**Background**

Research groups that study manipulation, and how people get on with robots, need a small wheeled humanoid service robot that they can program themselves. Each group runs its own software on it and adds or changes boards during a project. About 25 robots a year are wanted.

**Goals**

- Two arms with three driven axes each. Each hand holds 0.1 kg by a handle up to 15 mm thick with the arm straight out. An operator may put the object in the hand.
- Held out, the load is at least 150 mm beyond the front of the base and clears a table 600 mm high.
- It drives at 0.3 m/s or more under a person's control, and forward at 0.2 m/s or more by itself. By itself it stops before a stair edge, forward or backward.
- It sees the person in front and its own outstretched hands, hears and speaks, and runs vision software on board.
- It runs for 3 hours at a mean 35 W.
- Computer and power electronics can be reached with their leads connected.

**Constraints**

- At most 9 kg and 1.05 m tall. With its arms down it fits a 400 x 400 mm floor area.
- It stays up when tilted 10 degrees any way, with both hands loaded and the arms in any pose.
- A 100 N slap on the stop button must not tip it. All drives lose power within 1 s, and releasing the button starts nothing.
- It charges from the groups' 15 to 24 V DC supplies, which have 5.5 x 2.5 mm barrel plugs. It must not drive while plugged in.
- Dry rooms with level floors.
- The maker is a small robot workshop. It makes no moulds or dies for this product, and assembles each robot by hand.

**Design reasoning**

**What tips it, and what that fixes**

The tilt test governs the layout. The robot is tall, its floor area is small, and its worst pose is both loaded arms straight forward. I work with 7.8 kg and estimate the centre of mass at 264 mm up and 109 mm behind the front axle. Raising two arms of about 0.35 kg and two loads of 0.1 kg moves it to about 85 mm behind that axle and 292 mm up. It then tips at atan(85/292), about 16 degrees.

Two driven wheels and a rear castor would be simpler and would turn without scrubbing. On the same 216 mm wheelbase, though, the tipping line runs diagonally to the castor. With loaded arms swung back, the centre is only about 42 mm from that line, and the robot goes over at about 9 degrees. So I use four driven wheels, with a track of 230 mm in front and 162 mm behind.

The chassis is a 4 mm steel plate, 13 mm above the floor and about 1.7 kg. The same plate in aluminium would save 1.1 kg in the worst place. The tilt limit would come down to about 14 degrees, and the push at table height that tips the robot with both loaded arms out would fall from 11 N to below 10 N.

**Wheels that skid**

Four fixed wheels steer by skidding. Standing on a diagonal, one wheel carries 7.8 x 9.81 / 2 = 38 N. At a friction of 0.6, a sideways skid puts 0.6 x 38 x 0.035 = 0.80 N m across its axle. I don't want that on a gearmotor's sleeve bearings. Each wheel hub therefore runs in its own double-row ball bearing, and the motor's shaft sits loosely in a D hole and only turns it. Over the bearing's 7 mm width, 0.80 N m is about 114 N. The wheel's 38 N and the 23 N sideways come on top, and all of it stays far below the static rating of 1.4 kN.

With the weight on all four wheels, slipping takes 0.6 x 19.1 x 0.035 = 0.40 N m a wheel. The 25 mm gearmotors give 0.5 N m steadily and 1.5 N m at peak. At 100 rpm, their speed on 12 V, the 70 mm wheels run at 0.37 m/s; on the pack's 11.1 V that becomes about 0.34 m/s.

Floor sensors look down 44 mm ahead of the front axle and 38 mm behind the rear one. Braking at 1 m/s2 takes 31 mm from 0.25 m/s, which leaves 13 mm, or 50 ms, to react. Backward I allow 0.2 m/s: 20 mm.

**A column inside, shells outside**

The shells could carry the load, but then every board would have to be wired inside a closed body. Instead, a slotted 20 x 40 mm aluminium column 743 mm long stands on the chassis and carries torso, arms, head and boards. A 3 mm folded aluminium beam on top holds the shoulder servos. Most of the boards sit on two upright decks beside the column, and the battery stands low behind it.

The shells are PA12 printed from powder, then sanded and painted. Printing needs no mould, and it makes lobes, screw lugs and flanges in one piece with the skin they belong to. Walls are 3 mm on base and skirt, mostly 2.5 mm above. The frame's brackets, decks and gussets are laser-cut and mostly bent. Only the wheel hubs, bearing housings and elbow hubs are turned.

**The arm against 0.1 kg**

The grip is 323 mm from the shoulder axis, so the load asks 0.1 x 9.81 x 0.323 = 0.32 N m. The arm itself, 0.35 kg at about 0.18 m, asks 0.62 N m. That makes 0.94 N m at the shoulder. A standard servo gives 1.0 N m steadily and 2.5 N m at stall. The low-profile servo that I use further down gives 0.4 N m steadily and would overheat here.

At the elbow the load's lever is 170 mm: 0.17 N m, plus 0.16 N m for forearm and hand. The 0.33 N m compares with 0.4 N m steady. The twist axis sees nearly the same torque when the upper arm is level and the forearm is turned out to the side.

The twist joint would put the lower arm's tilting load on a servo spline, so a 25 x 32 x 4 mm ball bearing takes it under the upper-arm frame. Its rings are bonded with the horn already on the spline, which lines bearing and servo up. At the elbow, a turned aluminium hub drives one cheek of the forearm through four countersunk screws, and the other cheek runs on a small ball bearing. The shoulder has only the servo's own two bearings, with the arm hung 21 mm outside its collar. Whether they stand 0.33 + 0.45 x 9.81 x 0.021 = 0.42 N m, forearm outward, is open; failing the test, the shoulder needs its own bearing.

**Fingers without motors**

An operator may load the hand, so I leave motors out of it. Thirteen of each hand's fourteen hinges turn on 2 mm pins and the thumb's base on a screw, and O-rings squeezed in the joints hold the pose. I estimate 55 N mm a joint, still to be measured. The load needs about 0.98 N x 25 mm = 25 N mm from four fingers together.

**Seeing, stopping and charging**

Behind the face, a level camera would have the outstretched hands about 26 degrees below its axis. In the chest, 673 mm up, it has them 15 degrees above, so it goes there.

Where the stop button sits matters as much as its circuit. On an upright back panel, a forward push of 7.8 x 9.81 x 109 / 674 = 12 N would tip the robot. I put the button face up on a ledge behind the waist, 22 mm ahead of the rear axle, where a slap presses the robot onto its wheels. The controller then brakes for 0.4 s, and a relay cuts all ten drives after 0.5 s. Only a separate reset button brings them back.

The charging socket faces the rear at 58 mm. Tipping the robot by its lead would take 7.8 x 9.81 x 107 / 58 = 141 N, and the plug pulls out well before that. A plug in the socket opens the holding relay's circuit, so it acts as a stop.

The 11.1 V, 12.5 Ah pack holds 139 Wh. A 7.4 V, 15 A converter covers all six arm servos stalled at once (2 x 3 + 4 x 2 = 14 A). Computer, controller, drivers, converters and charger are bought modules. I lay out only the power, servo and eye boards.

**Leads, assembly and getting back in**

The main leads run up the column in clips and through grommets in the hip deck. Each arm's leads leave the chest through a rounded eye of 14 x 8.5 mm, which passes their four-way plugs, and a loop inside pays out as the shoulder turns.

A steel shield between the rear motors' encoders and the floor sensors go on the chassis first, then wheel units, column, battery tray and both decks, which are plugged up in the open. Base and skirt come down over the column, followed by hip, waist, shoulder beam, neck, chest, arms and head. The battery goes in last, before the rear door closes.

For service, six screws free the rear door and four more free the two decks, which draw out 110 mm together with their plugs in. With six screws out from beneath and the arms raised, the skirt slides up 90 mm and bares the wheels.

**Check against the brief**

- Arms and payload: 0.94 of 1.0 N m at the shoulder and 0.33 of 0.4 N m at elbow and twist. To be tested, since the arm's mass is an estimate and the margin at the shoulder is thin: above 0.38 kg an arm needs a stronger shoulder servo. The fingers' hold on a 15 mm handle is to be tested too.
- Reach: met. The grip comes 156 mm beyond the base, against 150, at about 740 mm height, 140 mm above the table.
- Speed: met at 11.1 V, about 0.34 m/s driven and 0.25 m/s by itself. The charge left below 9.8 V, where 0.3 m/s is lost, has to be worked out. Stopping at an edge is to be tested.
- Seeing, hearing and speaking: camera, microphone, speaker and on-board computer are fitted. Whether the lens takes in both hands is to be tested. Its angle must first be specified: about 36 degrees to each side for the whole of both, and up to a person's face.
- Running time: 139 / 35 = 4.0 h on a new pack, and with a fifth of the charge lost to age 0.8 x 139 / 35 = 3.2 h. To be tested. That is why the pack has 2.5 Ah cells: 2 Ah ones of the same size would give 3.2 h when new but only 0.8 x 111 / 35 = 2.5 h once aged. Charging takes a quarter longer than with those.
- Access: met, with 110 mm of draw. Added boards still need a place and standoffs on the decks.
- Mass and size: met on estimate at 7.8 of 9 kg; met at 915 of 1,050 mm tall, 322 mm wide over the forearms and about 325 mm deep, of 400 each.
- Tilt: about 16 degrees at the worst pose, to be confirmed on a tilt table.
- Stop: met for a slap straight down; a slanting one is to be tested. Held steadily, 100 N tips it backward at about 8 degrees off upright, (7.8 x 9.81 x 107 + 100 x 22) / 701 = 15 N sideways. If a slap does so too, the button must come lower or the rear axle farther back. Power goes after 0.5 s, met.
- Charging: met, from 15 to 24 V by a 5.5 x 2.5 mm plug, with the interlock.
- No moulds or dies: met.

These points stay open. At the height of a 600 mm table, a forward push of 7.8 x 9.81 x 109 / 600 = 14 N still tips the robot, and 8.0 x 9.81 x 85 / 600 = 11 N does with both loaded arms out, so the controller watches the tilt and backs off. That helps when it has run into something, not when someone bumps it from behind. So the front axle stands as far forward as the reach allows, 108 mm ahead of the column's middle. With axle and base front 25 mm farther back, 11 N would tip the robot, and 8 N with both loaded arms out. A harder bump still tips it. That takes more weight low down or the groups' consent, not yet asked for; the instructions, still to be written, must warn of it. The arms have no brakes and sink when power goes; how hard has to be measured, and springs added if they trap a hand. The elbows are open and need covers against pinching; nothing keeps water out, which suits dry rooms only. The controller cannot know how the fingers are set, so it parks the arms slightly raised. It also limits inward twist near the body.

design.py (build123d, millimetres) builds the pieces and their assembly, and ends with product, the parts list, where each made piece names the folder of its shop programs. Its other words: bodies: what moves as one, the first standing still; joins: how the copies of a body hold; joints: a tree, each at 0 in the pose drawn; rolls: how it runs on the floor; cables: drawn only; order: each copy with the way it comes from, and how far; show: about six seconds of the product at work; along: threaded on before the wire is fixed; yearly: how many are made in a year; spec: the ratings, loads, sizes and flows of such a product; drives: what moves each axis; tools: tool points with their payload. Part 1 of 4:

FILE: design.py
"""Wheeled humanoid service robot: a four-wheel base under a white skirt, two arms of three axes, a chest camera. It faces -y; its left is +x."""

import math
from functools import cache

from build123d import *


# ---- Axes
SHOULDER_Z, ELBOW_Z, WRIST_Z = 733, 580, 458
ARM_X, ARM_Y = 131, -10  # the twist axis
TWIST_RANGE, TWIST_FREE = 80, 40  # each way, and the shoulder's angle from which the twist has all of it
AXLE_Z = 35
FRONT_X, FRONT_Y, REAR_X, REAR_Y = 102, -108, 68, 108  # the wheel motors' faces

# ---- Skins, as rows: height, half width, front, rear, fullness (2 is an ellipse), shift outward. Depths
SKIRT = [(10, 88, 99, 133, 3.4), (30, 88, 98, 132, 3.4), (50, 88, 94, 127, 3.1), (70, 88, 86, 110, 2.7), (92, 87, 75, 86, 2.4), (120, 86, 69, 73, 2.3),
         (150, 86, 68, 69, 2.3), (190, 88, 69, 69, 2.3), (223, 91, 71, 71, 2.3), (277, 97, 75, 74, 2.3), (330, 102, 79, 77, 2.3),
         (400, 105, 82, 80, 2.3), (460, 104, 82, 79, 2.3), (500, 101, 81, 78, 2.3), (525, 98, 79, 76, 2.3)]
HIP = [(458, 87, 73, 68, 2.3), (480, 90, 75, 71, 2.3), (505, 90, 73, 70, 2.3), (526, 87, 67, 66, 2.4), (540, 83, 60, 62, 2.4), (553, 77, 53, 59, 2.4), (564, 70, 46, 55, 2.4)]
WAIST = [(541, 74, 54, 54, 2.4), (556, 75, 54, 54, 2.4), (579, 78, 54, 54, 2.4), (604, 81, 54, 55, 2.5), (628, 86, 55, 56, 2.6),
         (640, 89, 56, 57, 2.6), (653, 93, 59, 58, 2.7), (677, 99, 62, 60, 2.8), (696, 104, 63, 61, 2.9)]
CHEST = [(697, 109, 64, 62, 2.8), (725, 109, 65, 62, 2.8), (750, 109, 61, 59, 2.8), (765, 108, 55, 54, 2.8), (776, 104, 47, 47, 2.6),
         (784, 91, 38, 38, 2.4), (790, 78, 30, 30, 2.2), (794, 68, 24, 24, 2.2)]
HEAD = [(809, 24, 25, 24, 2), (813, 36, 36, 33, 2.2), (821, 47, 47, 42, 2.3), (832, 55, 54, 48, 2.4), (852, 59, 58, 51, 2.5), (875, 58, 56, 51, 2.9),
        (894, 54, 53, 46, 3.6), (906, 44, 45, 38, 3.6), (912, 30, 32, 26, 2.8), (915, 8, 9, 7, 2)]
FOREARM = [(-122, 22, 21, 21, 2.3, 8), (-92, 25, 24, 24, 2.3, 5), (-57, 28.5, 27, 27, 2.3, 1.5), (-20, 29.5, 27, 27, 2.4, -0.5),
           (0, 29, 25, 25, 3, -1), (12, 27.5, 22, 22, 3.4, -1.5), (19, 25.5, 19, 19, 3.4, -1.5)]  # from the elbow
PALM = [(-55, 11.5, 24, 24, 4, 15), (-46, 14.5, 27, 27, 3.8, 14), (-30, 18, 27, 26, 3, 12), (-14, 19, 23, 22, 2.5, 10), (0, 18.5, 18, 18, 2.3, 8)]  # from the wrist
WALL, SKIRT_WALL, LEAD_IN, PLAY = 2.5, 3, 0.4, 0.25  # PLAY is left all round a printed fit

# ---- Base shell and skirt
RIM_Z, RIM_TOP = SKIRT[0][0], SKIRT[-1][0]
SEAM_Z, LAP = 150, 12  # two sections, bonded and faired into one
LOBE_X, LOBE_Y, LOBE_R, LOBE_TOP, LOBE_RISE, LOBE_ANGLE = 108, -90, 52, 81, 0.36, 38
BOW, BOW_X, BOW_TOP = 12, 57, 100  # the front bows forward to meet the lobes
NOSE, NOSE_FULL = 25, 50  # front and lobes are then drawn forward over their axle: by all of NOSE where they lay more than NOSE_FULL ahead of the column's middle
HEEL_X, HEEL_HALF, HEEL_FLARE, HEEL_R, HEEL_EDGE = 68, 27, 4, 50, 22  # the two rear lobes
SCOOP_R, SCOOP_Z = 76.5, 474  # the U in the skirt's front
SHELL_BOSSES = [(s * x, y) for s in (1, -1) for x, y in ((143, -117), (94, -10), (52, 139))]
DOOR = [(52, 72, 8), (52, 92, 20), (62, 112, 20), (62, 402, 8)]  # the left half of the rear door, through which battery and decks come out
DOOR_SCREWS = [(s * 55.5, y, z) for y, z in ((51, 128), (52, 218), (61, 348)) for s in (1, -1)]  # y is the seat
DOOR_GAP, LUG_HALF, LUG_DEEP, SEAT_T = 0.4, 5.5, 9, 2
JACK_AT, JACK_HOOD, JACK_WELL, JACK_ROOM = (24, 118, 58), 25, 17, 20  # the charging socket faces the rear, low between the heels; hood, room for the plug and for a box spanner
JACK_NECK, JACK_FLATS, JACK_LEN, JACK_FLANGE, JACK_FLANGE_H, JACK_PANEL, JACK_NUT, JACK_NUT_H = 12, 11, 14, 13.8, 2, 2, 14, 4.3  # the M12 barrel socket, 5.5 x 2.5
JACK_PIN, JACK_MOUTH, JACK_DEEP, JACK_TAG, JACK_TAGS = 2.45, 6.3, 10, (2.2, 0.4, 4.5), [(0, 0), (0, -4), (0, 4)]  # tags: pin, sleeve, switch

# ---- Frame
CHASSIS_Z, CHASSIS_T, PLATE, PLATE_BEND, SHEET = 13, 4, 3, 4, 2  # the chassis is steel, for a low centre of mass
FLOOR_Z = CHASSIS_Z + CHASSIS_T
CHASSIS = [(50, -118, 20), (82, -151, 30), (108, -163, 30), (143, -151, 30), (156, -115, 30), (99, -4), (88, 22, 20), (88, 71, 3),
           (70.5, 71, 3), (70.5, 141, 2), (81, 141, 2), (81, 152, 5), (55, 152, 8), (35, 126, 8)]  # the left half, front to rear
CLIFFS = [(s * x, y, s) for x, y in ((107, -152), (64, 146)) for s in (1, -1)]  # a floor sensor looks down through the chassis beyond each wheel
CLIFF_BODY, CLIFF_NOSE, CLIFF_EAR, CLIFF_EAR_T = (10, 8, 9), (7, 5, 3), 11, 2
AIR_SLOTS = [(x, -42) for x in range(-48, 49, 16)]
BRACKET_T, BRACKET_W, BRACKET_H, BRACKET_FOOT, BRACKET_R = 2.5, 48, 33, 28, 8
BRACKET_HOLES = [(x, y) for x in (-9, -19.5) for y in (-18, 18)]
SHIELD_T, SHIELD_W, SHIELD_H, SHIELD_FOOT, SHIELD_HOLES = 1.5, 28, 32, 18, [(11, -8), (11, 8)]
COLUMN_W, COLUMN_D, COLUMN_TOP, SLOT_X, SLOT_LIP, COLUMN_THREAD = 40, 20, 760, 10, 1.6, 16
GUSSET_LEG, GUSSET_W, GUSSET_HOLES = 40, 20, (18, 32)
DOWEL_AT, DOWEL_D, DOWEL_L = 25, 3, 16  # a spring pin in each upper gusset sets the hip deck's height on the column
BATTERY, BATTERY_Y, BATTERY_PLAY = (96, 70, 58), 50, 0.5
PACK_X, SOCKETS_Y, FUSES_Y, FUSES, LOOP_Y = -34, 18, -9, (22, 30, 9), 27  # on the pack's top
TRAY_FLOOR, TRAY_LIP, TRAY_LIPS, TRAY_EAR = (90, 64), 16, (34, 72), 12  # the lips' lengths: at the sides, at front and rear
TRAY_SCREWS = [(x, y) for x in (-57, 57) for y in (-26, 26)]
HOLDER_W, HOLDER_REACH, HOLDER_H, HOLDER_HOLE, PAD_T = 40, 60, 26, 18, 2
HOLDER_Z = FLOOR_Z + SHEET + BATTERY[2] + PAD_T
DECK_W, DECK_H, DECK_X, DECK_Z, STANDOFF_H = 112, 232, 22, 260, 8  # the decks stand edgewise beside the column, and draw out to the rear
TAB_V, TAB_W, TAB_L, TAB_ROOT = 127, 18, 19, (-12, 4)
CLINCH_HOLE = 5.4
CLIP_D, CLIP_W, CLIP_T, CLIP_REACH = 7, 10, 1.2, 11.5
HIP_DECK_Z, HIP_DECK_W, HIP_DECK_D, HIP_DECK_R, FLANGE = 533, 150, 104, 46, 3
HIP_SCREWS = [(x, y) for x in (-56, 56) for y in (-21, 21)]
GROMMETS, GROMMET_HOLE = [(28, 26), (-28, 26), (28, -26), (0, 28)], 16
BEAM_X, BEAM_W, BEAM_DROP, APRON_W, APRON_DROP = 98, 44, 69, 96, 62
APRON_Y, SERVO_BOARD_Z = BEAM_W / 2 + 5, 727

# ---- Hip, waist, chest, neck and head
HIP_SEAM_Z, HIP_TILT = 553, 7
WINDOW = [(-37, 658, 5), (37, 658, 5), (46, 692, 8), (-46, 692, 8)]
CAMERA_Z, BEZEL_Y, CAMERA_Y, CAMERA_PITCH, MIC_X, MIC_Y, MIC_Z = 673, -46, -38, 28, -28, -56.5, 670
GROOVE, GROOVE_W, GROOVE_DEEP = [(57, 650), (36, 610), (35, 571)], 8, 8
CREASE, CREASE_PROUD = (634, 639, 655), 1.5  # the bevelled step between the grooves: foot, edge, run-out
SPEAKER_Y, SPEAKER_Z, SPEAKER_PITCH, GRILLE_W = 50, 590, 33, 44
GRILLE_SLOTS = ((-12, 18), (-6, 28), (0, 32), (6, 28), (12, 18))  # height, length
POD = [(623.5, 106, 105), (672, 120, 109)]  # the ledge behind the waist that carries the controls: height, width, rear
PANEL_Y, PANEL_W, PANEL_D, PANEL_T = 86, 114, 40, 2
PANEL_Z = POD[-1][0]
PANEL_SCREWS = [(x, y) for x in (-52, 52) for y in (-14, 14)]
STOP_AT, SWITCH_AT, RESET_AT = (0, 0), (-31, 0), (31, 0)
CHEST_X, RIDGE_Z, GABLE = 105, 790, 15
SHOULDER_SCREWS, SUNK_D = [(y, z) for y in (-17, 17) for z in (8, -28)], 6.8
LEAD_Y, LEAD_Z, LEAD_HOLE, LEAD_LONG, LEAD_EDGE = 10, 771, 8.5, 14, 2  # the rounded eye through which the arm's leads leave the chest; a four-way servo plug passes
HATCH, HATCH_SCREWS = [(60, 703, 5), (60, 752, 5)], [(s * 53, 53, SERVO_BOARD_Z) for s in (1, -1)]  # over the servo board
BEZEL_SCREWS, BEZEL_EAR_Z, BEZEL_EAR = [(-48.5, -40), (48.5, -40)], 664, 10
NECK_SCREWS = [(x, y) for x in (-8, 8) for y in (-15, 15)]
NECK_D, NECK_SPIGOT, NECK_STEP, NECK_TOP, NECK_SCREW_Z, NECK_FLOOR = 54, 50, 804, 814, 807.5, 4
HEAD_SPLIT = 31
HEAD_SCREWS = [(x, z) for x in (-38, 38) for z in (846, 880)]
VISOR_R, VISOR_Y, VISOR_T, VISOR_PLAY, VISOR_RIM = 130, -42, 1.5, 0.3, 1.8
JEWEL = [(0, 896.8, 0.5), (5.5, 902.8, 2), (3, 906, 3), (-3, 906, 3), (-5.5, 902.8, 2)]
VISOR = [(-52, 851.5, 7), (0, 849.5, 600), (52, 851.5, 7), (53.5, 878, 90), (48.5, 900, 7), (5.5, 902), (0, 896), (-5.5, 902), (-48.5, 900, 7), (-53.5, 878, 90)]
EYE_X, EYE_Z, EYE_D = 27, 877, 17
EYE_TURN = math.degrees(math.asin(EYE_X / VISOR_R))
EYE_BOARD, EYE_BOARD_Y, EYE_SCREW_X = (64, 22), -22, 13
EYE_BOARD_HOLES = [(-EYE_SCREW_X, 0), (EYE_SCREW_X, 0)]

# ---- Servos of the standard footprint: 40.4 x 20 case, ear holes on 49.5 x 10, 25-tooth spline of 5.9
SERVO_L, SERVO_W, SERVO_EARS, EAR_T, SERVO_MID, SERVO_UP, COLLAR_H, SPLINE_TOP = 40.4, 20, 54.5, 2.5, 10.1, 10, 1.6, 15.4
SHOULDER_DOWN, LOW_DOWN, SERVO_WINDOW = 26.7, 13.4, (SERVO_W + 0.5, SERVO_L + 0.5)
BOOT, BOOT_UP, BOOT_NOTCH = (4, 4.5, 3), 4, (5, 7)  # the boot on the shoulder servo's lead, and the notch in the beam that lets it pass
EAR_HOLES = [(x - SERVO_MID, y) for x in (-24.75, 24.75) for y in (-5, 5)]
SPLINE_D, SPLINE_ROOT, SPLINE_TEETH, SPLINE_PLAY = 5.9, 5.4, 25, 0.03
SPLINE_PILOT, PILOT_DEEP = 5.4, 5  # the hole that is broached, with room for the chips
HORN_D, HORN_T, HORN_HUB, HORN_FOOT, HORN_FACE = 20, 2.5, 8, 12, 18
BLOCK_WALL, DISC_FLOOR = 5.5, 1.7  # nylon under the heads of the horns' screws
HORN_HOLES = [(7 * math.cos(math.radians(a)), 7 * math.sin(math.radians(a))) for a in range(45, 360, 90)]

# ---- Arm; x is measured outward from the twist axis
FRAME = [(-134.5, 35), (-112, 37), (-86, 40), (-58, 43), (-40, 44)]  # height from the shoulder, width
FRAME_TOP, FRAME_D, FRAME_R, FRAME_WALL, FRAME_SCREW_Z = -29, 61, 8, 3, -34
STUB_X, STUB_W, STUB_D, STUB_TOP, STUB_FOOT = -3, 20, 36, 15.5, -10
DOME = [(STUB_FOOT, 0), (-13, 0.13), (-17, 0.48), (-21, 0.77), (-25, 0.94), (FRAME_TOP, 1)]  # the block's blend: height, and how far it has grown from the stub to the frame
TWIST_Z = 609.5  # the twist servo's ears
TWIST_BEARING, TWIST_BEARING_Z = (25, 32, 4), 593.7  # 6705: bore, outside, width
BOND = 0.15  # the gap round each of its rings, whose epoxy cures with the horn on its spline, so that bearing and servo are in line
FOOT_PAD_W, FOOT_PAD_PROUD = 20, 1
ELBOW_SERVO_X, PIVOT_X, BEARING_X, HUB_END, HUB_SEAT = -0.5, 19.5, 22.5, -26, -28.5
LEAD_SLOT = 3.6
HUB_D, HUB_BORE, HUB_CHAMFER, HUB_FLUTES, FLUTE_D, FLUTE_CIRCLE = 15, 3.2, 0.4, 8, 4, 17
HUB_FLANGE_D, HUB_FLANGE_T, CHEEK_SEAT = 24, 3, -29
FLUTES = [(FLUTE_CIRCLE / 2 * math.cos(2 * math.pi * k / HUB_FLUTES), FLUTE_CIRCLE / 2 * math.sin(2 * math.pi * k / HUB_FLUTES)) for k in range(HUB_FLUTES)]
HUB_HOLES = FLUTES[1::2]
BEARING_D, BEARING_SEAT, SPACER_D = 10, 9.9, 5
HUB_L = ELBOW_SERVO_X - HORN_FOOT - HUB_END
CHEEK_X, CHEEK_R, FORK_DEEP = -23.7, 17, 26
ELBOW_BEND, FOOT_SWEEP = 100, 25  # at full bend the forearm keeps this far from the twist axis, clear of the upper arm's foot
WRIST_X, WRIST_D, WRIST_L, CUFF_R = 8, 30, 12, 1.5
BRACKET_RIM, BRACKET_STEP = 3, 0.6  # the rim round the elbow servo's pocket

# ---- Hand
KNUCKLE_X, KNUCKLE_Z, FINGER_PITCH = 11.5, -48, 12
FINGER_W, FINGER_BACK, FINGER_PAD, KNUCKLE_R, TONGUE, JOINT_GAP, FLEX, PIN_D = 11, 6.5, 7.5, 4.5, 4.4, 0.3, 60, 2
# Each spring pin is fast in a tongue, and the cheeks turn freely on its ends. The fingers stay as they are set by an O-ring in each face
# of the tongue, which the cheeks squeeze by 23 %: about 19 N, and 55 N mm a joint.
FAST_HOLE, TURNING_HOLE, PIN_BITE, SHORT_PIN, LONG_PIN, SIDE_GAP = PIN_D, 2.3, 0.06, 10, 22, 0.2
RING_BORE, RING_CORD, GLAND_HUB, GLAND_D, GLAND_DEEP = 3.5, 1.5, 3.6, 7.4, 0.95
RING_OUT = (SIDE_GAP - GLAND_DEEP) / 2  # a ring's middle, from the face that it lies in
BALL_FLAT, THUMB_HOLE, THUMB_SCREW = 7.7, 3.1, 22  # the thumb's ball turns on a screw, which draws it against one such ring
SEGMENT_L, SHORT_TIP, LONG_TIP, THUMB_L, BALL_R = 16.5, 21, 25, 19, 9
FINGERS = {"index": (8, 9, 16), "middle": (7, 8, 15), "ring": (7, 8, 14), "little": (7, 9, 15)}  # the bend at each joint, front to rear
THUMB_AT, THUMB_LEAN, THUMB_OUT, THUMB_BEND, THUMB_RANGE = (5, -19, -21), 7, 58, 44, (-8, 58)
SCOOP_X, SCOOP_Y = 14.5, -24  # the hollow in the palm's edge, under the thumb
ARCH_X, ARCH_Z, ARCH_R, ARCH_Y = 14, -54.5, 10.5, -17  # the arch over the index finger's knuckle

# ---- Wheel unit, along the axle from the motor's face
MOTOR_PITCH, SHAFT_D, SHAFT_FLAT = 17, 4, 1.5
MOTOR_BOSS, MOTOR_SCREWS = 7, [(-MOTOR_PITCH / 2, 0), (MOTOR_PITCH / 2, 0)]
MOTOR_HOLES = [(0, 9.6), *[(x, 3.4) for x, _ in MOTOR_SCREWS]]
# The hub runs in a double-row ball bearing, which takes the wheel's load and its skidding; the motor's shaft lies loose in a D hole and only turns it.
WHEEL_BEARING, WHEEL_BEARING_FROM, JOURNAL_BITE = (10, 19, 7), 6, 0.01  # 3800: bore, outside, width
CIRCLIP_T, CIRCLIP_GROOVE, CIRCLIP_SLOT, CIRCLIP_LUG, CIRCLIP_B, CIRCLIP_HOLE, CIRCLIP_WIDE, CIRCLIP_GAP = 1, 9.6, 1.1, 3.3, 1.8, 1.5, 3, 2.4  # DIN 471 10 x 1
WHEEL_HUB_FROM, WHEEL_HUB_L, WHEEL_HUB_LAND, WHEEL_HEX, WHEEL_HUB_BORE, WHEEL_HUB_CORE, WHEEL_HUB_EDGE, SHAFT_PLAY = 3.8, 15.2, 0.5, 12, 8.6, 3.3, 0.2, 0.05
GROOVE_TO, WHEEL_HUB_LAND_D = WHEEL_BEARING_FROM - WHEEL_HUB_FROM, WHEEL_HEX - 0.2  # along the hub; its shoulder
JOURNAL_TO = GROOVE_TO + WHEEL_BEARING[2]
HOUSING_D, HOUSING_FLOOR, HOUSING_RECESS, SPIGOT_D, SPIGOT_L, SPIGOT_BORE, HEAD_POCKET, HEAD_POCKET_DEEP = 35, 1, 17.2, 9, 2.2, MOTOR_BOSS + 0.03, 6.2, 2
HOUSING_L = WHEEL_BEARING_FROM + WHEEL_BEARING[2] - BRACKET_T
HOUSING_SCREWS, HOUSING_HOLE, RETAINER_T = [(x, y) for x in (-12, 12) for y in (-8, 8)], 3.6, 1
TYRE_FROM, TYRE_W, WHEEL_D, RIM_D, WEB_T, HEX_DEEP = 4, 18, 2 * AXLE_Z, 56, 2.5, 4.5

# ---- Boards: size, place on the deck, screw holes.
BOARD_T, BOARD_R = 1.6, 2


def corners(w, h):
    return [(x, y) for x in (-w / 2, w / 2) for y in (-h / 2, h / 2)]


COMPUTER, COMPUTER_AT, COMPUTER_HOLES = (100, 80), (0, 66), corners(86, 58)
CONTROLLER, CONTROLLER_AT, CONTROLLER_HOLES = (53.3, 101.6), (-22, -62), [(24.1, -36.8), (-24.1, -35.6), (24.1, 45.7), (-24.1, 39.4)]  # its USB socket opens downward
AMPLIFIER, AMPLIFIER_AT, AMPLIFIER_HOLES = (26, 42), (37, -92), [(-9, 17), (9, -17)]  # its USB socket opens upward, away from the battery
CHARGER, CHARGER_AT, CHARGER_HOLES = (28, 44), (33, -4), [(-10, 18), (10, -18)]
TILT, TILT_AT, TILT_HOLES = (22, 18), (-24, 12), [(-7.5, 5), (7.5, 5)]
DRIVER, DRIVERS_AT, DRIVER_HOLES = (46, 44), [(-27, -88), (27, -88)], corners(39, 37)
CONVERTER, CONVERTERS_AT, CONVERTER_HOLES = (46, 54), [(-27, 82), (27, 82)], corners(39, 47)
POWER_BOARD, POWER_BOARD_AT, POWER_BOARD_HOLES = (100, 60), (0, -6), corners(92, 52)
POWER_PLUG_X, SENSE_PLUG_Y, INHIBIT_PLUG_Y = 27, -16.75, 16.75
SERVO_BOARD, SERVO_BOARD_HOLES = (84, 44), corners(76, 36)
SERVO_PLUGS, SERVO_PLUG_Y, SERVO_FEED_X = (15, 22.5, 30), 12, 20


def placed(at, holes):
    return [(at[0] + x, at[1] + y) for x, y in holes]


COMPUTER_POSTS = placed(COMPUTER_AT, COMPUTER_HOLES)
LOGIC_POSTS = placed(CONTROLLER_AT, CONTROLLER_HOLES) + placed(AMPLIFIER_AT, AMPLIFIER_HOLES) + placed(CHARGER_AT, CHARGER_HOLES) + placed(TILT_AT, TILT_HOLES)
POWER_POSTS = placed(POWER_BOARD_AT, POWER_BOARD_HOLES) + [p for at in DRIVERS_AT for p in placed(at, DRIVER_HOLES)] + [p for at in CONVERTERS_AT for p in placed(at, CONVERTER_HOLES)]
POST_HOLE = 4.2  # the shank of a clinch standoff
WHEELS = [(s * x, y, s) for x, y in ((FRONT_X, FRONT_Y), (REAR_X, REAR_Y)) for s in (1, -1)]
BRACKET_SCREWS = [(x + s * dx, y + dy) for x, y, s in WHEELS for dx, dy in BRACKET_HOLES]
GUSSET_SCREWS = [(s * (COLUMN_W / 2 + x), 0) for s in (1, -1) for x in GUSSET_HOLES]
COLUMN_SCREWS = [(-SLOT_X, 0), (SLOT_X, 0)]
SHIELD_SCREWS = placed((0, REAR_Y), SHIELD_HOLES)
CLIFF_SCREWS = [(x + s * CLIFF_EAR, y) for x, y, s in CLIFFS]
CHASSIS_THREADS = [(4, spot) for spot in BRACKET_SCREWS] + [(3, spot) for spot in SHIELD_SCREWS + CLIFF_SCREWS + placed((0, BATTERY_Y), TRAY_SCREWS)]

UP, DOWN = (Align.CENTER, Align.CENTER, Align.MIN), (Align.CENTER, Align.CENTER, Align.MAX)
CUT, KEEP = Mode.SUBTRACT, Mode.INTERSECT
X, Y, Z = Vector(1, 0, 0), Vector(0, 1, 0), Vector(0, 0, 1)


# ======== Sketches and lofts that several pieces use

def at(origin, way=Z, across=None):
    """The place whose z axis runs along way."""
    return Location(Plane(origin=origin, z_dir=way, x_dir=across or (Y if abs(Vector(way).X) > 0.5 else X)))


def front(y):
    """The sketch plane across the robot at y: x to the right, z up, its normal forward."""
    return Plane.XZ.offset(-y)


def outline(points):
    """A face from corners (x, y) or (x, y, radius)."""
    turn = sum(a[0] * b[1] - a[1] * b[0] for a, b in zip(points, points[1:] + points[:1]))
    with BuildSketch() as face:
        Polygon(*[p[:2] for p in (points if turn > 0 else points[::-1])], align=None)
        for x, y, *radius in points:
            if radius:
                fillet(face.vertices().sort_by_distance((x, y, 0))[0], radius[0])
    return face.sketch


def both_sides(half):
    return half + [(-p[0], *p[1:]) for p in half[::-1]]


def block(x, y, z):
    """A box between the limits x, y and z."""
    return Solid.make_box(*(abs(b - a) for a, b in (x, y, z)), Plane((min(x), min(y), min(z))))


def bore(place, d, depth):
    """A round body that runs down the z axis of place."""
    return Solid.make_cylinder(d / 2, depth).moved(place * Pos(0, 0, -depth))


def mouth(place, d):
    """The lead-in of a bore that opens along the z axis of place."""
    return Solid.make_cone(d / 2 - 0.2, d / 2 + LEAD_IN + 1, LEAD_IN + 1.2).moved(place * Pos(0, 0, -LEAD_IN - 0.2))


def row_at(rows, z):
    """The row at height z, on curves that pass through the given rows and never overshoot them."""
    rates = [[(v - u) / (b[0] - a[0]) for u, v in zip(a, b)] for a, b in zip(rows, rows[1:])]
    slopes = [rates[0], *([2 * p * q / (p + q) if p * q > 0 else 0 for p, q in zip(a, b)] for a, b in zip(rates, rates[1:])), rates[-1]]
    k = max(sum(row[0] <= z for row in rows[:-1]) - 1, 0)
    h = rows[k + 1][0] - rows[k][0]
    t = (z - rows[k][0]) / h
    return [(1 + 2 * t) * (1 - t) ** 2 * a + t * (1 - t) ** 2 * h * p + t * t * (3 - 2 * t) * b + t * t * (t - 1) * h * q
            for a, b, p, q in zip(rows[k], rows[k + 1], slopes[k], slopes[k + 1])]


def oval(z, half, fore, rear, n, shift=0, count=28):
    """The points of one row, from the middle of the back round."""
    ways = [(-math.sin(2 * math.pi * k / count), math.cos(2 * math.pi * k / count)) for k in range(count)]
    ways = [(u, v, (abs(u) ** n + abs(v) ** n) ** (1 / n)) for u, v in ways]
    return [Vector(shift + half * u / full, (rear - fore) / 2 + (rear + fore) / 2 * v / full, z) for u, v, full in ways]


def closed(points):
    return Wire([Edge.make_spline(points, periodic=True, parameters=list(range(len(points) + 1)))])


def oval_face(rows, z, inset=0):
    """The skin's section at z, drawn in by inset."""
    _, half, fore, rear, *rest = row_at(rows, z)
    return Face(closed(oval(z, half - inset, fore - inset, rear - inset, *rest)))


def evenly(points, count):
    """Points at even steps along a fine line: a loft through uneven sections bulges."""
    run = [0]
    for a, b in zip(points, points[1:]):
        run.append(run[-1] + (b - a).length)
    spots = [(max(sum(r <= s for r in run[:-1]) - 1, 0), s) for s in (run[-1] * k / (count - 1) for k in range(count))]
    return [points[i] + (points[i + 1] - points[i]) * ((s - run[i]) / (run[i + 1] - run[i])) for i, s in spots]


def lofted(fine, count, wall=0, ends=(-1, 1)):
    """A smooth solid through rings of points. With wall it is the room inside, whose ends lie so far above the first and last ring."""
    rings = list(zip(*(evenly(line, count) for line in zip(*fine))))
    if wall:
        def inward(i, k):
            return (rings[min(i + 1, count - 1)][k] - rings[max(i - 1, 0)][k]).cross(rings[i][(k + 1) % len(rings[i])] - rings[i][k - 1]).normalized()

        inner = [[p + inward(i, k) * wall for k, p in enumerate(ring)] for i, ring in enumerate(rings)]
        for i, past in zip((0, -1), ends):
            inner[i] = [Vector(p.X, p.Y, rings[i][0].Z + past) for p in inner[i]]
        rings = inner
    return Solid.make_loft([closed(list(ring)) for ring in rings])


def skin(rows, count, wall=0, ends=(-1, 1), start=None):
    low, high = rows[0][0] if start is None else start, rows[-1][0]
    return lofted([oval(*row_at(rows, low + (high - low) * k / 200)) for k in range(201)], count, wall, ends)


def blend(a, b, width):
    """The nearer of two surfaces, with a fillet between them."""
    return min(a, b) - max(width - abs(a - b), 0) ** 3 / (6 * width ** 2)


def eased(t):
    """From 0 to 1, level at both ends."""
    t = min(max(t, 0), 1)
    return t * t * (3 - 2 * t)


@cache
def base_ring(z, count=64):
    """The base's outline at z: the skirt, blended into a sloping lobe over each front wheel and a round heel over each rear one."""
    _, half, fore, rear, n = row_at(SKIRT, z)
    mid, deep, turn = (rear - fore) / 2, (rear + fore) / 2, math.radians(LOBE_ANGLE)

    def outside(x, y):
        fuller = deep + (y < mid) * BOW * min(abs(x) / BOW_X, 1.5) ** 2 * max(1 - (z / BOW_TOP) ** 2, 0) ** 2
        skirt = ((abs(x / half) ** n + abs((y - mid) / fuller) ** n) ** (1 / n) - 1) * deep
        dx, dy = abs(x) - LOBE_X, y - LOBE_Y
        along, across = dy * math.cos(turn) - dx * math.sin(turn), dx * math.cos(turn) + dy * math.sin(turn)
        off, crown = math.hypot(across, along - min(max(along, 0), 2 * LOBE_R)), LOBE_TOP - RIM_Z + LOBE_RISE * min(along, 2 * LOBE_R)
        lobe = (((off / LOBE_R) ** 2.3 + ((z - RIM_Z) / max(crown, 1)) ** 2.3) ** (1 / 2.3) - 1) * LOBE_R
        side = abs(abs(x) - HEEL_X) - HEEL_HALF - HEEL_FLARE * max(1 - (z / WHEEL_D) ** 2, 0) + HEEL_EDGE
        over = math.hypot(max(y - REAR_Y, 0), max(z - AXLE_Z - 0.15 * (REAR_Y - y), 0)) - HEEL_R + HEEL_EDGE
        heel = math.hypot(max(side, 0), max(over, 0), max(REAR_Y / 3 - y, 0)) - HEEL_EDGE
        return blend(blend(skirt, heel, 24), lobe, 28)

    ring = []
    for p in oval(z, half, fore, rear, n, count=count):
        near, far = 0.9, 2.2
        for _ in range(16):
            t = (near + far) / 2
            near, far = (near, t) if outside(p.X * t, mid + (p.Y - mid) * t) > 0 else (t, far)
        y = mid + (p.Y - mid) * near
        ring.append(Vector(p.X * near, y - NOSE * eased(-y / NOSE_FULL) * eased((SEAM_Z - z) / (SEAM_Z - LOBE_TOP)), z))
    return ring


def base_skin(wall=0):
    return lofted([base_ring(z) for z in range(RIM_Z, SEAM_Z + 1)], 15, wall)


def face_drum(r):
    """What lies behind the visor's curve of that radius."""
    return Solid.make_cylinder(r, 120, Plane((0, VISOR_Y + VISOR_R, NECK_STEP)))


def eye_place(side, r):
    way = Vector(0, -1, 0).rotate(Axis.Z, side * EYE_TURN)
    return at(Vector(0, VISOR_Y + VISOR_R, EYE_Z) + way * r, way, Z)


def spline_points(play):
    """The 25-tooth servo spline."""
    radii = (SPLINE_D / 2 + play, SPLINE_ROOT / 2 + play)
    return [(radii[k % 2] * math.cos(math.pi * k / SPLINE_TEETH), radii[k % 2] * math.sin(math.pi * k / SPLINE_TEETH)) for k in range(2 * SPLINE_TEETH)]


def spline_section(play):
    return outline(spline_points(play))


def drawn_in(half, gap):
    """A door's outline from its left half, smaller all round by gap."""
    middle = (half[0][1] + half[-1][1]) / 2
    return outline(both_sides([(x - gap, z - math.copysign(gap, z - middle), r) for x, z, r in half]))


def lugs(screws, gap=0, behind=False):
    """The blocks that a door's screws pass through, or only their parts behind the seats, which stay with the shell."""
    return [block((x - math.copysign(LUG_HALF + gap, x), math.copysign(120, x)), (y - LUG_DEEP - gap, y if behind else 160), (z - 6 - gap, z + 6 + gap)) for x, y, z in screws]


def doorway(half, screws, gap=0):
    """What a door takes out of the rear of its shell."""
    return Solid.extrude(front(25) * drawn_in(half, gap).face(), (0, 150, 0)).cut(*lugs(screws, gap, behind=True))


def insert_holes(screws):
    return [bore(at(spot, Y), 4, 7) for spot in screws]


def door_holes(screws):
    return [bore(at((x, y + dy, z), -Y), d, 40) for x, y, z in screws for dy, d in ((-1, 3.4), (SEAT_T, 6.4))]


# ======== Base

def jack_section(play=0):
    """The charging socket's neck, whose two flats keep it from turning."""
    with BuildSketch() as neck:
        Circle(JACK_NECK / 2 + play)
        Rectangle(2 * JACK_NECK, JACK_FLATS + 2 * play, mode=KEEP)
    return neck.sketch


def make_base_shell():
    feet = [block((x - math.copysign(6, x), x + math.copysign(30, x)), (y - 6, y + 6), (FLOOR_Z, FLOOR_Z + 10)) for x, y in SHELL_BOSSES[:2] + SHELL_BOSSES[3:5]]
    feet += [block((x - 6, x + 6), (y - 6, y + 30), (FLOOR_Z, FLOOR_Z + 10)) for x, y in SHELL_BOSSES[2::3]]
    ledge = block((-100, 100), (-100, 100), (SEAM_Z - 5, SEAM_Z + 5))
    jack = at(JACK_AT, Y)
    cup = bore(jack * Pos(0, 0, 15), JACK_WELL + 2 * WALL, 15 + WALL)
    with BuildPart() as shell:
        add(base_skin())
        add(bore(jack, JACK_HOOD, 18))
        add(base_skin(SKIRT_WALL).cut(*feet, *lugs(DOOR_SCREWS[:2]), ledge, cup), mode=CUT)
        add([bore(at(JACK_AT, -Y), JACK_WELL, 20), bore(jack * Pos(0, 0, -WALL), JACK_ROOM, 20)], mode=CUT)
        extrude(jack * jack_section(0.15), amount=-WALL, mode=CUT)
        loft([oval_face(SKIRT, SEAM_Z, SKIRT_WALL + play).moved(Pos(0, 0, z)) for z, play in ((0, PLAY), (LAP - 2, PLAY), (LAP, 1))], ruled=True)  # the skirt is bonded over this spigot
        extrude(oval_face(SKIRT, SEAM_Z, SKIRT_WALL + 2.2), amount=LAP + 1, both=True, mode=CUT)
        add([bore(at((x, y, FLOOR_Z), -Z), 5, 8) for x, y in SHELL_BOSSES], mode=CUT)
        add([doorway(DOOR, DOOR_SCREWS), *insert_holes(DOOR_SCREWS[:2])], mode=CUT)
    return shell.part


def make_skirt():
    edge = math.sqrt(SCOOP_R ** 2 - (SCOOP_Z + SCOOP_R - RIM_TOP) ** 2)
    with BuildPart() as skirt:
        add(skin(SKIRT, 14, start=SEAM_Z))
        add(skin(SKIRT, 14, SKIRT_WALL, start=SEAM_Z).cut(*lugs(DOOR_SCREWS[2:])), mode=CUT)
        with BuildSketch(front(-30)) as scoop:
            with Locations((0, SCOOP_Z + SCOOP_R)):
                Circle(SCOOP_R)
            with Locations((0, RIM_TOP + 5)):
                Rectangle(2 * edge + 8, 9)
            with Locations((0, RIM_TOP)):
                Polygon((-edge - 3, 0.6), (-edge + 4, -5), (edge - 4, -5), (edge + 3, 0.6), align=None)  # the U's corners are eased
        extrude(scoop.sketch, amount=70, mode=CUT)
        add([doorway(DOOR, DOOR_SCREWS), *insert_holes(DOOR_SCREWS[2:])], mode=CUT)
    return skirt.part


def make_rear_door():  # a plain cover: no lead hangs on it
    rings = [base_ring(z) for z in range(DOOR[0][1] - 12, DOOR[-1][1] + 12)]
    with BuildPart() as door:
        add(lofted(rings, 32))
        add(lofted(rings, 32, SKIRT_WALL).cut(*lugs(DOOR_SCREWS)), mode=CUT)
        add(doorway(DOOR, DOOR_SCREWS, DOOR_GAP), mode=KEEP)
        add(door_holes(DOOR_SCREWS), mode=CUT)
    return door.part


def make_rear_panel():
    with BuildPart() as panel:
        with BuildSketch():
            RectangleRounded(PANEL_W, PANEL_D, 5)
            for spots, d in ((PANEL_SCREWS, 3.4), ([STOP_AT], 16.2), ([SWITCH_AT], 23), ([RESET_AT], 12.2)):
                with Locations(*spots):
                    Circle(d / 2, mode=CUT)
        extrude(amount=PANEL_T)
    return panel.part


def make_chassis():
    with BuildPart() as plate:
        with BuildSketch():
            add(outline(both_sides(CHASSIS)))
            with Locations(*[(s * (FRONT_X + TYRE_FROM + TYRE_W / 2 + 0.5), FRONT_Y) for s in (1, -1)]):
                RectangleRounded(TYRE_W + 4, WHEEL_D - 4, 3, mode=CUT)
            with Locations(*AIR_SLOTS):
                SlotOverall(36, 7, rotation=90, mode=CUT)
            with Locations(*[(x, y) for x, y, _ in CLIFFS]):
                RectangleRounded(CLIFF_NOSE[0] + 2 * PLAY, CLIFF_NOSE[1] + 2 * PLAY, 1, mode=CUT)
            for spots, d in ((SHELL_BOSSES + GUSSET_SCREWS, 4.5), (COLUMN_SCREWS, 5.5), *[([spot], size) for size, spot in CHASSIS_THREADS]):
                with Locations(*spots):
                    Circle(d / 2, mode=CUT)
        extrude(amount=CHASSIS_T)
    return plate.part


def make_motor_bracket():
    t, rise = BRACKET_T, AXLE_Z - FLOOR_Z
    with BuildPart() as bracket:
        with BuildSketch(Plane.XZ):
            add(outline([(t - BRACKET_FOOT, 0), (t, 0, 2 * t), (t, BRACKET_H), (0, BRACKET_H), (0, t, t), (t - BRACKET_FOOT, t)]))
        extrude(amount=BRACKET_W / 2, both=True)
        fillet(bracket.edges().filter_by(Axis.X).group_by(Axis.Z)[-1], BRACKET_R)
        add([bore(at((x, y, t)), 4.5, t) for x, y in BRACKET_HOLES], mode=CUT)
        add([bore(at((t, y, rise), X), d, t) for y, d in MOTOR_HOLES] + [bore(at((t, y, rise + z), X), 3, t) for y, z in HOUSING_SCREWS], mode=CUT)
    return bracket.part


def make_encoder_shield():  # steel between the magnets of the two rear encoders
    t = SHIELD_T
    with BuildPart() as shield:
        with BuildSketch(Plane.XZ):
            add(outline([(-t / 2, 0, 2 * t), (SHIELD_FOOT, 0), (SHIELD_FOOT, t), (t / 2, t, t), (t / 2, SHIELD_H), (-t / 2, SHIELD_H)]))
        extrude(amount=SHIELD_W / 2, both=True)
        add([bore(at((x, y, t)), 3.4, t) for x, y in SHIELD_HOLES], mode=CUT)
    return shield.part


def make_wheel_hub():  # the 12 mm hexagon of model wheels
    r, groove, edge, groove_from = (WHEEL_BEARING[0] + JOURNAL_BITE) / 2, CIRCLIP_GROOVE / 2, WHEEL_HUB_EDGE, GROOVE_TO - CIRCLIP_SLOT
    with BuildPart() as hub:
        with BuildSketch(Plane.XY.offset(JOURNAL_TO + WHEEL_HUB_LAND)):
            RegularPolygon(WHEEL_HEX / 2, 6, major_radius=False)
        extrude(amount=WHEEL_HUB_L - JOURNAL_TO - WHEEL_HUB_LAND)
        with BuildSketch(Plane.XZ):  # journal, circlip groove and the shoulder for the inner ring
            Polygon((0, 0), (r - edge, 0), (r, edge), (r, groove_from), (groove, groove_from), (groove, GROOVE_TO), (r, GROOVE_TO), (r, JOURNAL_TO),
                    (WHEEL_HUB_LAND_D / 2, JOURNAL_TO), (WHEEL_HUB_LAND_D / 2, JOURNAL_TO + WHEEL_HUB_LAND), (0, JOURNAL_TO + WHEEL_HUB_LAND), align=None)
        revolve(axis=Axis.Z)
        with BuildSketch(Plane.XZ):  # lead-ins for the wheel and for the shaft
            Polygon((WHEEL_HEX / 2, WHEEL_HUB_L), (WHEEL_HEX / 2 + 2, WHEEL_HUB_L - 2), (WHEEL_HEX / 2 + 2, WHEEL_HUB_L), align=None)
            Polygon((0, 0), (SHAFT_D / 2 + LEAD_IN, 0), (0, SHAFT_D / 2 + LEAD_IN), align=None)
        revolve(axis=Axis.Z, mode=CUT)
        with BuildSketch():
            Circle(SHAFT_D / 2 + SHAFT_PLAY)
            with Locations((0, SHAFT_FLAT + SHAFT_PLAY)):
                Rectangle(2 * SHAFT_D, SHAFT_D, align=(Align.CENTER, Align.MIN), mode=CUT)
        extrude(amount=WHEEL_HUB_BORE, mode=CUT)
        add([bore(at((0, 0, WHEEL_HUB_L)), WHEEL_HUB_CORE, WHEEL_HUB_L), bore(at((0, 0, WHEEL_HUB_L)), 4, WHEEL_HUB_L - WHEEL_HUB_BORE)], mode=CUT)
    return hub.part


def make_bearing_housing():  # its spigot reaches through the bracket and centres it on the motor's boss
    _, seat, width = WHEEL_BEARING
    with BuildPart() as housing:
        add([bore(at((0, 0, HOUSING_L)), HOUSING_D, HOUSING_L), bore(at((0, 0, 0)), SPIGOT_D, SPIGOT_L)])
        add([bore(at((0, 0, HOUSING_L)), d, deep) for d, deep in ((seat, width), (HOUSING_RECESS, HOUSING_L - HOUSING_FLOOR), (SPIGOT_BORE, HOUSING_L + SPIGOT_L))], mode=CUT)
        add([mouth(at((0, 0, HOUSING_L)), seat), mouth(at((0, 0, -SPIGOT_L), -Z), SPIGOT_BORE)], mode=CUT)
        add([bore(at((x, y, HOUSING_L)), HOUSING_HOLE, HOUSING_L) for x, y in HOUSING_SCREWS], mode=CUT)
        add([bore(at((x, y, 0), -Z), HEAD_POCKET, HEAD_POCKET_DEEP) for x, y in MOTOR_SCREWS], mode=CUT)
    return housing.part


def make_bearing_retainer():
    with BuildPart() as ring:
        with BuildSketch():
            Circle(HOUSING_D / 2)
            Circle(HOUSING_RECESS / 2, mode=CUT)
            with Locations(*HOUSING_SCREWS):
                Circle(HOUSING_HOLE / 2, mode=CUT)
        extrude(amount=RETAINER_T)
    return ring.part


def column_section():
    """The 20 x 40 profile with six 6 mm slots: its outline and its hollows."""
    slot = [(-3.1, 0), (-3.1, SLOT_LIP), (-5.5, SLOT_LIP), (-5.5, 3.4), (-2.9, 6), (2.9, 6), (5.5, 3.4), (5.5, SLOT_LIP), (3.1, SLOT_LIP), (3.1, 0)]
    w, d = COLUMN_W / 2, COLUMN_D / 2
    half = [(-w + 1, -d), *[(x + u, v - d) for x in (-SLOT_X, SLOT_X) for u, v in slot], (w - 1, -d), (w, 1 - d), *[(w - v, u) for u, v in slot], (w, d - 1)]
    void = both_sides([(2.7, -8.2), (2.7, -5.9), (6, -2.6), (6, 2.6), (2.7, 5.9), (2.7, 8.2)])
    ports = [[(x + 2.1 * math.cos(k * math.pi / 12), 2.1 * math.sin(k * math.pi / 12)) for k in range(24)] for x, _ in COLUMN_SCREWS]
    return half + [(-x, -y) for x, y in half], [void, *ports]


def make_column():
    rim, hollows = column_section()
    length = COLUMN_TOP - FLOOR_Z
    with BuildPart() as column:
        with BuildSketch():
            add(outline(rim))
            add(outline(hollows[0]), mode=CUT)
            with Locations(*COLUMN_SCREWS):
                Circle(2.1, mode=CUT)
        extrude(amount=length)
        add([bore(at((x, y, z), way), 5, COLUMN_THREAD) for x, y in COLUMN_SCREWS for z, way in ((0, -Z), (length, Z))], mode=CUT)
        add(bore(at((COLUMN_W / 2, 0, HIP_DECK_Z - DOWEL_AT - FLOOR_Z), X), DOWEL_D, COLUMN_W), mode=CUT)
    return column.part


def make_gusset():
    t = PLATE
    with BuildPart() as gusset:
        with BuildSketch(Plane.XZ):
            add(outline([(0, 0, PLATE_BEND + t), (GUSSET_LEG, 0), (GUSSET_LEG, t), (t, t, PLATE_BEND), (t, GUSSET_LEG), (0, GUSSET_LEG)]))
        extrude(amount=GUSSET_W / 2, both=True)
        add([bore(at((x, 0, t)), CLINCH_HOLE, t) for x in GUSSET_HOLES] + [bore(at((t, 0, z), X), 4.5, t) for z in GUSSET_HOLES], mode=CUT)
        add(bore(at((t, 0, DOWEL_AT), X), DOWEL_D, t), mode=CUT)
    return gusset.part


def make_battery_tray():
    t = SHEET
    with BuildPart() as tray:
        for plane, size, length in ((Plane.XZ, BATTERY[0], TRAY_LIPS[0]), (Plane.YZ, BATTERY[1], TRAY_LIPS[1])):
            half = size / 2 + BATTERY_PLAY
            with BuildSketch(plane):
                add(outline(both_sides([(half + t, 0, 2 * t), (half + t, TRAY_LIP), (half, TRAY_LIP), (half, t, t)])))
            extrude(amount=length / 2, both=True)
        extrude(tray_floor(), amount=t)
        add([bore(at((x, y, t)), 3.4, t) for x, y in TRAY_SCREWS], mode=CUT)
    return tray.part


def tray_floor():
    with BuildSketch() as floor:
        Rectangle(*TRAY_FLOOR)
        with Locations(*[(0, y) for x, y in TRAY_SCREWS if x > 0]):
            SlotCenterToCenter(2 * TRAY_SCREWS[-1][0], TRAY_EAR)
    return floor.sketch


def make_battery_holder():  # slides down the column's slots onto the pack
    t = SHEET
    with BuildPart() as holder:
        with BuildSketch(Plane.YZ):
            add(outline([(0, 0, 2 * t), (HOLDER_REACH, 0), (HOLDER_REACH, t), (t, t, t), (t, HOLDER_H), (0, HOLDER_H)]))
        extrude(amount=HOLDER_W / 2, both=True)
        add([bore(at((x, t, HOLDER_HOLE), Y), 4.5, t) for x, _ in COLUMN_SCREWS], mode=CUT)
    return holder.part


def deck_face(posts, rear):
    """A deck's plate with the roots of its two tabs; rear is the way along x in which it draws out."""
    with BuildSketch() as face:
        RectangleRounded(DECK_W, DECK_H, 8)
        with Locations((rear * sum(TAB_ROOT) / 2, 0)):
            Rectangle(TAB_ROOT[1] - TAB_ROOT[0], 2 * TAB_V + TAB_W)
        with Locations(*posts):
            Circle(POST_HOLE / 2, mode=CUT)
    return face.sketch


def deck(posts, rear):
    t, lie = SHEET, COLUMN_D / 2
    tab = [(0, 0), (lie, 0, t), (lie, -TAB_L), (lie + t, -TAB_L), (lie + t, t, 2 * t), (0, t)]
    with BuildPart() as plate:
        extrude(deck_face(posts, rear), amount=t)
        for v in (-TAB_V, TAB_V):
            extrude(front(v) * outline([(rear * u, *rest) for u, *rest in tab]), amount=TAB_W / 2, both=True)
            add(bore(at((rear * (lie + t), v, SLOT_X - DECK_X), rear * X), 4.5, t), mode=CUT)
    return plate.part


def make_logic_deck():
    return deck(COMPUTER_POSTS + LOGIC_POSTS, 1)

def make_power_deck():
    return deck(POWER_POSTS, -1)


def bare_board(size, holes, d):
    with BuildPart() as board:
        with BuildSketch():
            RectangleRounded(*size, BOARD_R)
            with Locations(*holes):
                Circle(d / 2, mode=CUT)
        extrude(amount=BOARD_T)
    return board.part


def make_power_board():
    return bare_board(POWER_BOARD, POWER_BOARD_HOLES, 3.2)


def make_servo_board():
    return bare_board(SERVO_BOARD, SERVO_BOARD_HOLES, 3.2)


def make_eye_board():
    return bare_board(EYE_BOARD, EYE_BOARD_HOLES, 3.2)


# ======== Torso

def make_hip_deck():
    with BuildPart() as plate:
        with BuildSketch():
            RectangleRounded(HIP_DECK_W, HIP_DECK_D, HIP_DECK_R)
            RectangleRounded(COLUMN_W + 0.6, COLUMN_D + 0.6, 1, mode=CUT)
            for spots, d in ((GUSSET_SCREWS, 4.5), (HIP_SCREWS, CLINCH_HOLE), (GROMMETS, GROMMET_HOLE)):
                with Locations(*spots):
                    Circle(d / 2, mode=CUT)
        extrude(amount=SHEET)
    return plate.part


def deck_opening():
    """The hole in the flanges of hip and waist, round the column, the gussets' screws and the harness."""
    with BuildSketch() as opening:
        RectangleRounded(92, 80, 14)
        RectangleRounded(116, 16, 6)
        with Locations(*HIP_SCREWS):
            Circle(2.25)
    return opening.sketch


def make_hip():
    seat = HIP_DECK_Z + SHEET
    with BuildPart() as hip:
        add(skin(HIP, 10))
        add(skin(HIP, 10, WALL).cut(block((-100, 100), (-100, 100), (seat, 600))), mode=CUT)
        with Locations(Location((0, 0, HIP_SEAM_Z), (HIP_TILT, 0, 0))):
            Box(240, 240, 40, align=UP, mode=CUT)
        extrude(oval_face(WAIST, HIP_SEAM_Z + 5, -0.5).moved(Pos(0, 0, seat + FLANGE - HIP_SEAM_Z - 5)), amount=40, dir=Z, mode=CUT)  # the waist nests here
        extrude(Plane.XY.offset(seat - 1) * deck_opening(), amount=FLANGE + 2, mode=CUT)
    return hip.part


def grooves(width):
    """The two long grooves of the waist, as bodies that run from its middle out through the front."""
    with BuildSketch() as groove:
        with BuildLine() as path:
            FilletPolyline(*GROOVE, radius=25)
        SlotArc(path.wire(), width)
    right = Solid.extrude(front(-20) * groove.face(), (0, -60, 0))
    return [right, right.mirror(Plane.YZ)]


def pod(wall=0):
    """The ledge behind the waist, or the room in it, which opens into the waist."""
    with BuildPart() as ledge:
        for (z, width, rear), past in zip(POD, (wall, -3 * wall)):
            with BuildSketch(Plane.XY.offset(z + past)):
                with Locations((0, rear / 2 - wall)):
                    RectangleRounded(width - 2 * wall, rear, 8 - wall)
        loft(ruled=True)
        fillet(ledge.edges().group_by(Axis.Z)[0], 5 - wall)
    return ledge.part


def crease():
    """The band between the grooves that stands out over the belly."""
    with BuildPart() as band:
        loft([oval_face(WAIST, z, inset) for z, inset in zip(CREASE, (0.6, -CREASE_PROUD, 0.6))], ruled=True)
        extrude(front(-20) * outline(both_sides([GROOVE[1], GROOVE[0], (GROOVE[0][0], CREASE[-1] + 1)])), amount=60, mode=KEEP)
    return band.part


def make_waist():
    foot, top = HIP_DECK_Z + SHEET + FLANGE, WAIST[-1][0]
    rows = [(foot, *WAIST[0][1:]), *WAIST[1:]]
    backing = [g.cut(skin(rows, 14).moved(Pos(0, GROOVE_DEEP + 2, 0))) for g in grooves(GROOVE_W + 4)]
    frame = block((-54, 54), (-80, BEZEL_Y), (651, top + 5))
    baffle = block((-GRILLE_W / 2 - 2.5, GRILLE_W / 2 + 2.5), (SPEAKER_Y - 8, 80), (SPEAKER_Z - GRILLE_W / 2 - 2.5, SPEAKER_Z + GRILLE_W / 2 + 2.5))
    shelves = [block((x - BEZEL_EAR / 2, x + BEZEL_EAR / 2), (BEZEL_Y - 2, y + BEZEL_EAR / 2), (BEZEL_EAR_Z - 11, BEZEL_EAR_Z)) for x, y in BEZEL_SCREWS]
    ledge = block((-76, 76), (-80, 80), (top - 4, top + 5)).cut(Solid.extrude(oval_face(CHEST, top, WALL + 3.5).moved(Pos(0, 0, -8)), (0, 0, 20)))
    with BuildPart() as waist:
        add(skin(rows, 14))
        add([crease(), pod()])
        add(skin(rows, 14, WALL, ends=(FLANGE, 1)).cut(*backing, frame, baffle, ledge, *shelves), mode=CUT)
        add(pod(WALL), mode=CUT)
        with BuildSketch(Plane.XY.offset(PANEL_Z)):  # the opening under the panel
            with Locations((0, PANEL_Y)):
                RectangleRounded(PANEL_W - 20, PANEL_D - 7, 4)
                with Locations(*PANEL_SCREWS):
                    Circle(2)
        extrude(amount=-4 * WALL, mode=CUT)
        add([g.cut(skin(rows, 14).moved(Pos(0, GROOVE_DEEP, 0))) for g in grooves(GROOVE_W)], mode=CUT)
        with BuildSketch(Plane.XY.offset(top)):  # the lip inside the chest, whose rim stands 1 clear of the waist's
            add(oval_face(CHEST, top, WALL + 0.4).moved(Pos(0, 0, -top)))
            add(oval_face(CHEST, top, WALL + 2.4).moved(Pos(0, 0, -top)), mode=CUT)
            Rectangle(148, 160, mode=KEEP)
        extrude(amount=6)
        extrude(front(BEZEL_Y + 1) * outline(WINDOW), amount=30, mode=CUT)
        add([bore(at((x, y, BEZEL_EAR_Z)), 2.3, 8.5) for x, y in BEZEL_SCREWS], mode=CUT)
        add([block((s * BEAM_X, s * (BEAM_X + 4.4)), (-9, 9), (top - 1.5, top)) for s in (1, -1)], mode=CUT)  # room for the shoulder servos' screws
        extrude(Plane.XY.offset(foot - 1) * deck_opening(), amount=FLANGE + 2, mode=CUT)
        for y, width in ((SPEAKER_Y, GRILLE_W), (SPEAKER_Y - 1.5, 40)):  # speaker and grille go in from outside
            with BuildSketch(front(y)):
                with Locations((0, SPEAKER_Z)):
                    RectangleRounded(width + 2 * PLAY, width + 2 * PLAY, 3)
            extrude(amount=-10, mode=CUT)
        add([bore(at((0, SPEAKER_Y, SPEAKER_Z), Y), 37, 10), block((-7, 7), (SPEAKER_Y - 10, SPEAKER_Y), (SPEAKER_Z - 20.2, SPEAKER_Z))], mode=CUT)
        add([bore(at((x, SPEAKER_Y, SPEAKER_Z + z), Y), 4, 10) for x, z in corners(SPEAKER_PITCH, SPEAKER_PITCH)], mode=CUT)
    return waist.part


def make_speaker_grille():
    with BuildPart() as grille:
        with BuildSketch():
            RectangleRounded(GRILLE_W, GRILLE_W, 3)
            for y, length in GRILLE_SLOTS:
                with Locations((0, y)):
                    SlotOverall(length, 3.5, mode=CUT)
            with GridLocations(SPEAKER_PITCH, SPEAKER_PITCH, 2, 2):
                Circle(1.7, mode=CUT)
        extrude(amount=SHEET)
    return grille.part


def make_camera_bezel():
    posts = [at((x, CAMERA_Y, CAMERA_Z + z), Y) for x, z in corners(CAMERA_PITCH, CAMERA_PITCH)]
    with BuildPart() as bezel:
        with BuildSketch(front(BEZEL_Y)):
            add(outline(WINDOW))
            offset(amount=-0.3)
        extrude(amount=25)
        add(skin(WAIST, 14, 1.2), mode=KEEP)
        with BuildSketch(front(BEZEL_Y)):  # the flange behind the window
            add(outline(WINDOW))
            offset(amount=3.5)
        extrude(amount=-2)
        for x, y in BEZEL_SCREWS:  # its ears are screwed down from above
            add(block((x - math.copysign(BEZEL_EAR + 2, x), x + math.copysign(BEZEL_EAR / 2, x)), (BEZEL_Y, y + BEZEL_EAR / 2), (BEZEL_EAR_Z, BEZEL_EAR_Z + 3)))
            add(bore(at((x, y, BEZEL_EAR_Z + 3)), 3.4, 3), mode=CUT)
        add([bore(post, 5.5, CAMERA_Y - BEZEL_Y - 1) for post in posts])
        add([bore(post, 1.7, 7) for post in posts], mode=CUT)
        add(block((-8.5, 8.5), (BEZEL_Y - 2, CAMERA_Y), (CAMERA_Z - 8.5, CAMERA_Z + 8.5)), mode=CUT)
        add([bore(at((0, CAMERA_Y, CAMERA_Z), Y), 17, 30), block((-5, 5), (CAMERA_Y - 30, CAMERA_Y), (CAMERA_Z - 9.5, CAMERA_Z))], mode=CUT)  # the lens's hole has a square foot
        add([bore(at((MIC_X, MIC_Y, MIC_Z), -Y), 6.1, 20), bore(at((MIC_X, MIC_Y, MIC_Z), Y), 3.5, 10)], mode=CUT)
    return bezel.part


def beam_window():
    """A shoulder servo's window, long along y, with the notch through which its lead and boot go in."""
    with BuildSketch() as window:
        Rectangle(*SERVO_WINDOW)
        with Locations((0, SERVO_WINDOW[1] / 2)):
            SlotOverall(2 * BOOT_NOTCH[1], BOOT_NOTCH[0], rotation=90)
    return window.sketch


def make_shoulder_beam():
    t, r, rise = PLATE, PLATE_BEND, SHOULDER_Z - COLUMN_TOP
    edge, window = BEAM_W / 2, beam_window()
    with BuildPart() as beam:
        with BuildSketch(Plane.XZ):
            add(outline(both_sides([(BEAM_X - t, 0, r), (BEAM_X - t, t - BEAM_DROP), (BEAM_X, t - BEAM_DROP), (BEAM_X, t, r + t)])))
        extrude(amount=edge, both=True)
        with BuildSketch(Plane.YZ):  # the apron that carries the servo board
            add(outline([(edge - 1, 0), (APRON_Y, 0, r), (APRON_Y, t - APRON_DROP), (APRON_Y + t, t - APRON_DROP), (APRON_Y + t, t, r + t), (edge - 1, t)]))
        extrude(amount=APRON_W / 2, both=True)
        add([bore(at((x, y, t)), 5.5, t) for x, y in COLUMN_SCREWS] + [bore(at((x, y, t)), 3, t) for x, y in NECK_SCREWS], mode=CUT)
        for s in (1, -1):
            with BuildSketch(Plane.YZ.offset(s * (BEAM_X - t / 2))):
                with Locations((0, rise - SERVO_MID)):
                    add(window)
                with Locations(*[(y, rise + z) for z, y in EAR_HOLES], *[(y, rise + z) for y, z in SHOULDER_SCREWS]):
                    Circle(1.5)
            extrude(amount=t / 2, both=True, mode=CUT)
        add([bore(at((x, APRON_Y + t, SERVO_BOARD_Z - COLUMN_TOP + z), Y), POST_HOLE, t) for x, z in SERVO_BOARD_HOLES], mode=CUT)
    return beam.part


def make_shoulder_bracket():
    with BuildPart() as plate:
        with BuildSketch():
            with Locations((0, -10)):
                RectangleRounded(48, 52, 5)
            with Locations((0, -SERVO_MID)):
                Rectangle(*SERVO_WINDOW, mode=CUT)
        extrude(amount=PLATE)
        with Locations(*[(y, z, PLATE) for y, z in SHOULDER_SCREWS]):
            CounterSinkHole(1.7, SUNK_D / 2, counter_sink_angle=90)
    return plate.part


def lead_way(place, depth, more=0):
    """The slot for an arm's leads and their plugs, down the z axis of place."""
    with BuildPart() as way:
        with BuildSketch():
            SlotOverall(LEAD_LONG + more, LEAD_HOLE + more)
        extrude(amount=-depth)
    return way.part.moved(place)


def gabled(half, ridge):
    """What lies between the chest's flat sides and under its two top facets."""
    drop = 80 * math.tan(math.radians(GABLE))
    return Solid.extrude(Plane.YZ.offset(-half) * outline([(-80, 680), (80, 680), (80, ridge - drop), (0, ridge), (-80, ridge - drop)]).face(), (2 * half, 0, 0))


@cache
def chest_shell():
    pads = [block((s * BEAM_X, s * 120), (-BEAM_W / 2 - 1, BEAM_W / 2 + 1), (CHEST[0][0] - 5, SHOULDER_Z + 20)) for s in (1, -1)]
    pads += [lead_way(at((s * 120, LEAD_Y, LEAD_Z), s * X), 120 - CHEST_X + 3 * LEAD_EDGE, 3 * LEAD_EDGE) for s in (1, -1)]
    room = skin(CHEST, 14, WALL, ends=(-1, -1)) & gabled(CHEST_X - WALL, RIDGE_Z - WALL)
    return (skin(CHEST, 14) & gabled(CHEST_X, RIDGE_Z)).cut(room.cut(*pads, *[lug & block((-66, 66), (0, 80), (700, 760)) for lug in lugs(HATCH_SCREWS)]))


def make_chest_hatch():
    with BuildPart() as hatch:
        add(chest_shell())
        add(doorway(HATCH, HATCH_SCREWS, DOOR_GAP), mode=KEEP)
        add(door_holes(HATCH_SCREWS), mode=CUT)
    return hatch.part


def lead_eye():
    """The way for an arm's leads, down from z = 0, with both edges rounded like a grommet's."""
    edge = LEAD_EDGE
    with BuildPart() as wall:
        add(lead_way(Pos(0, 0, 0.2), 3 * edge + 0.4, 2 * edge + 0.6))
        add(lead_way(Pos(0, 0, 1), 3 * edge + 2), mode=CUT)
        fillet([e for face in wall.faces().filter_by(Plane.XY) for e in face.inner_wires()[0].edges()], edge)
    return lead_way(Pos(0, 0, 0.2), 3 * edge + 0.8, 1.3 * edge).cut(wall.part)
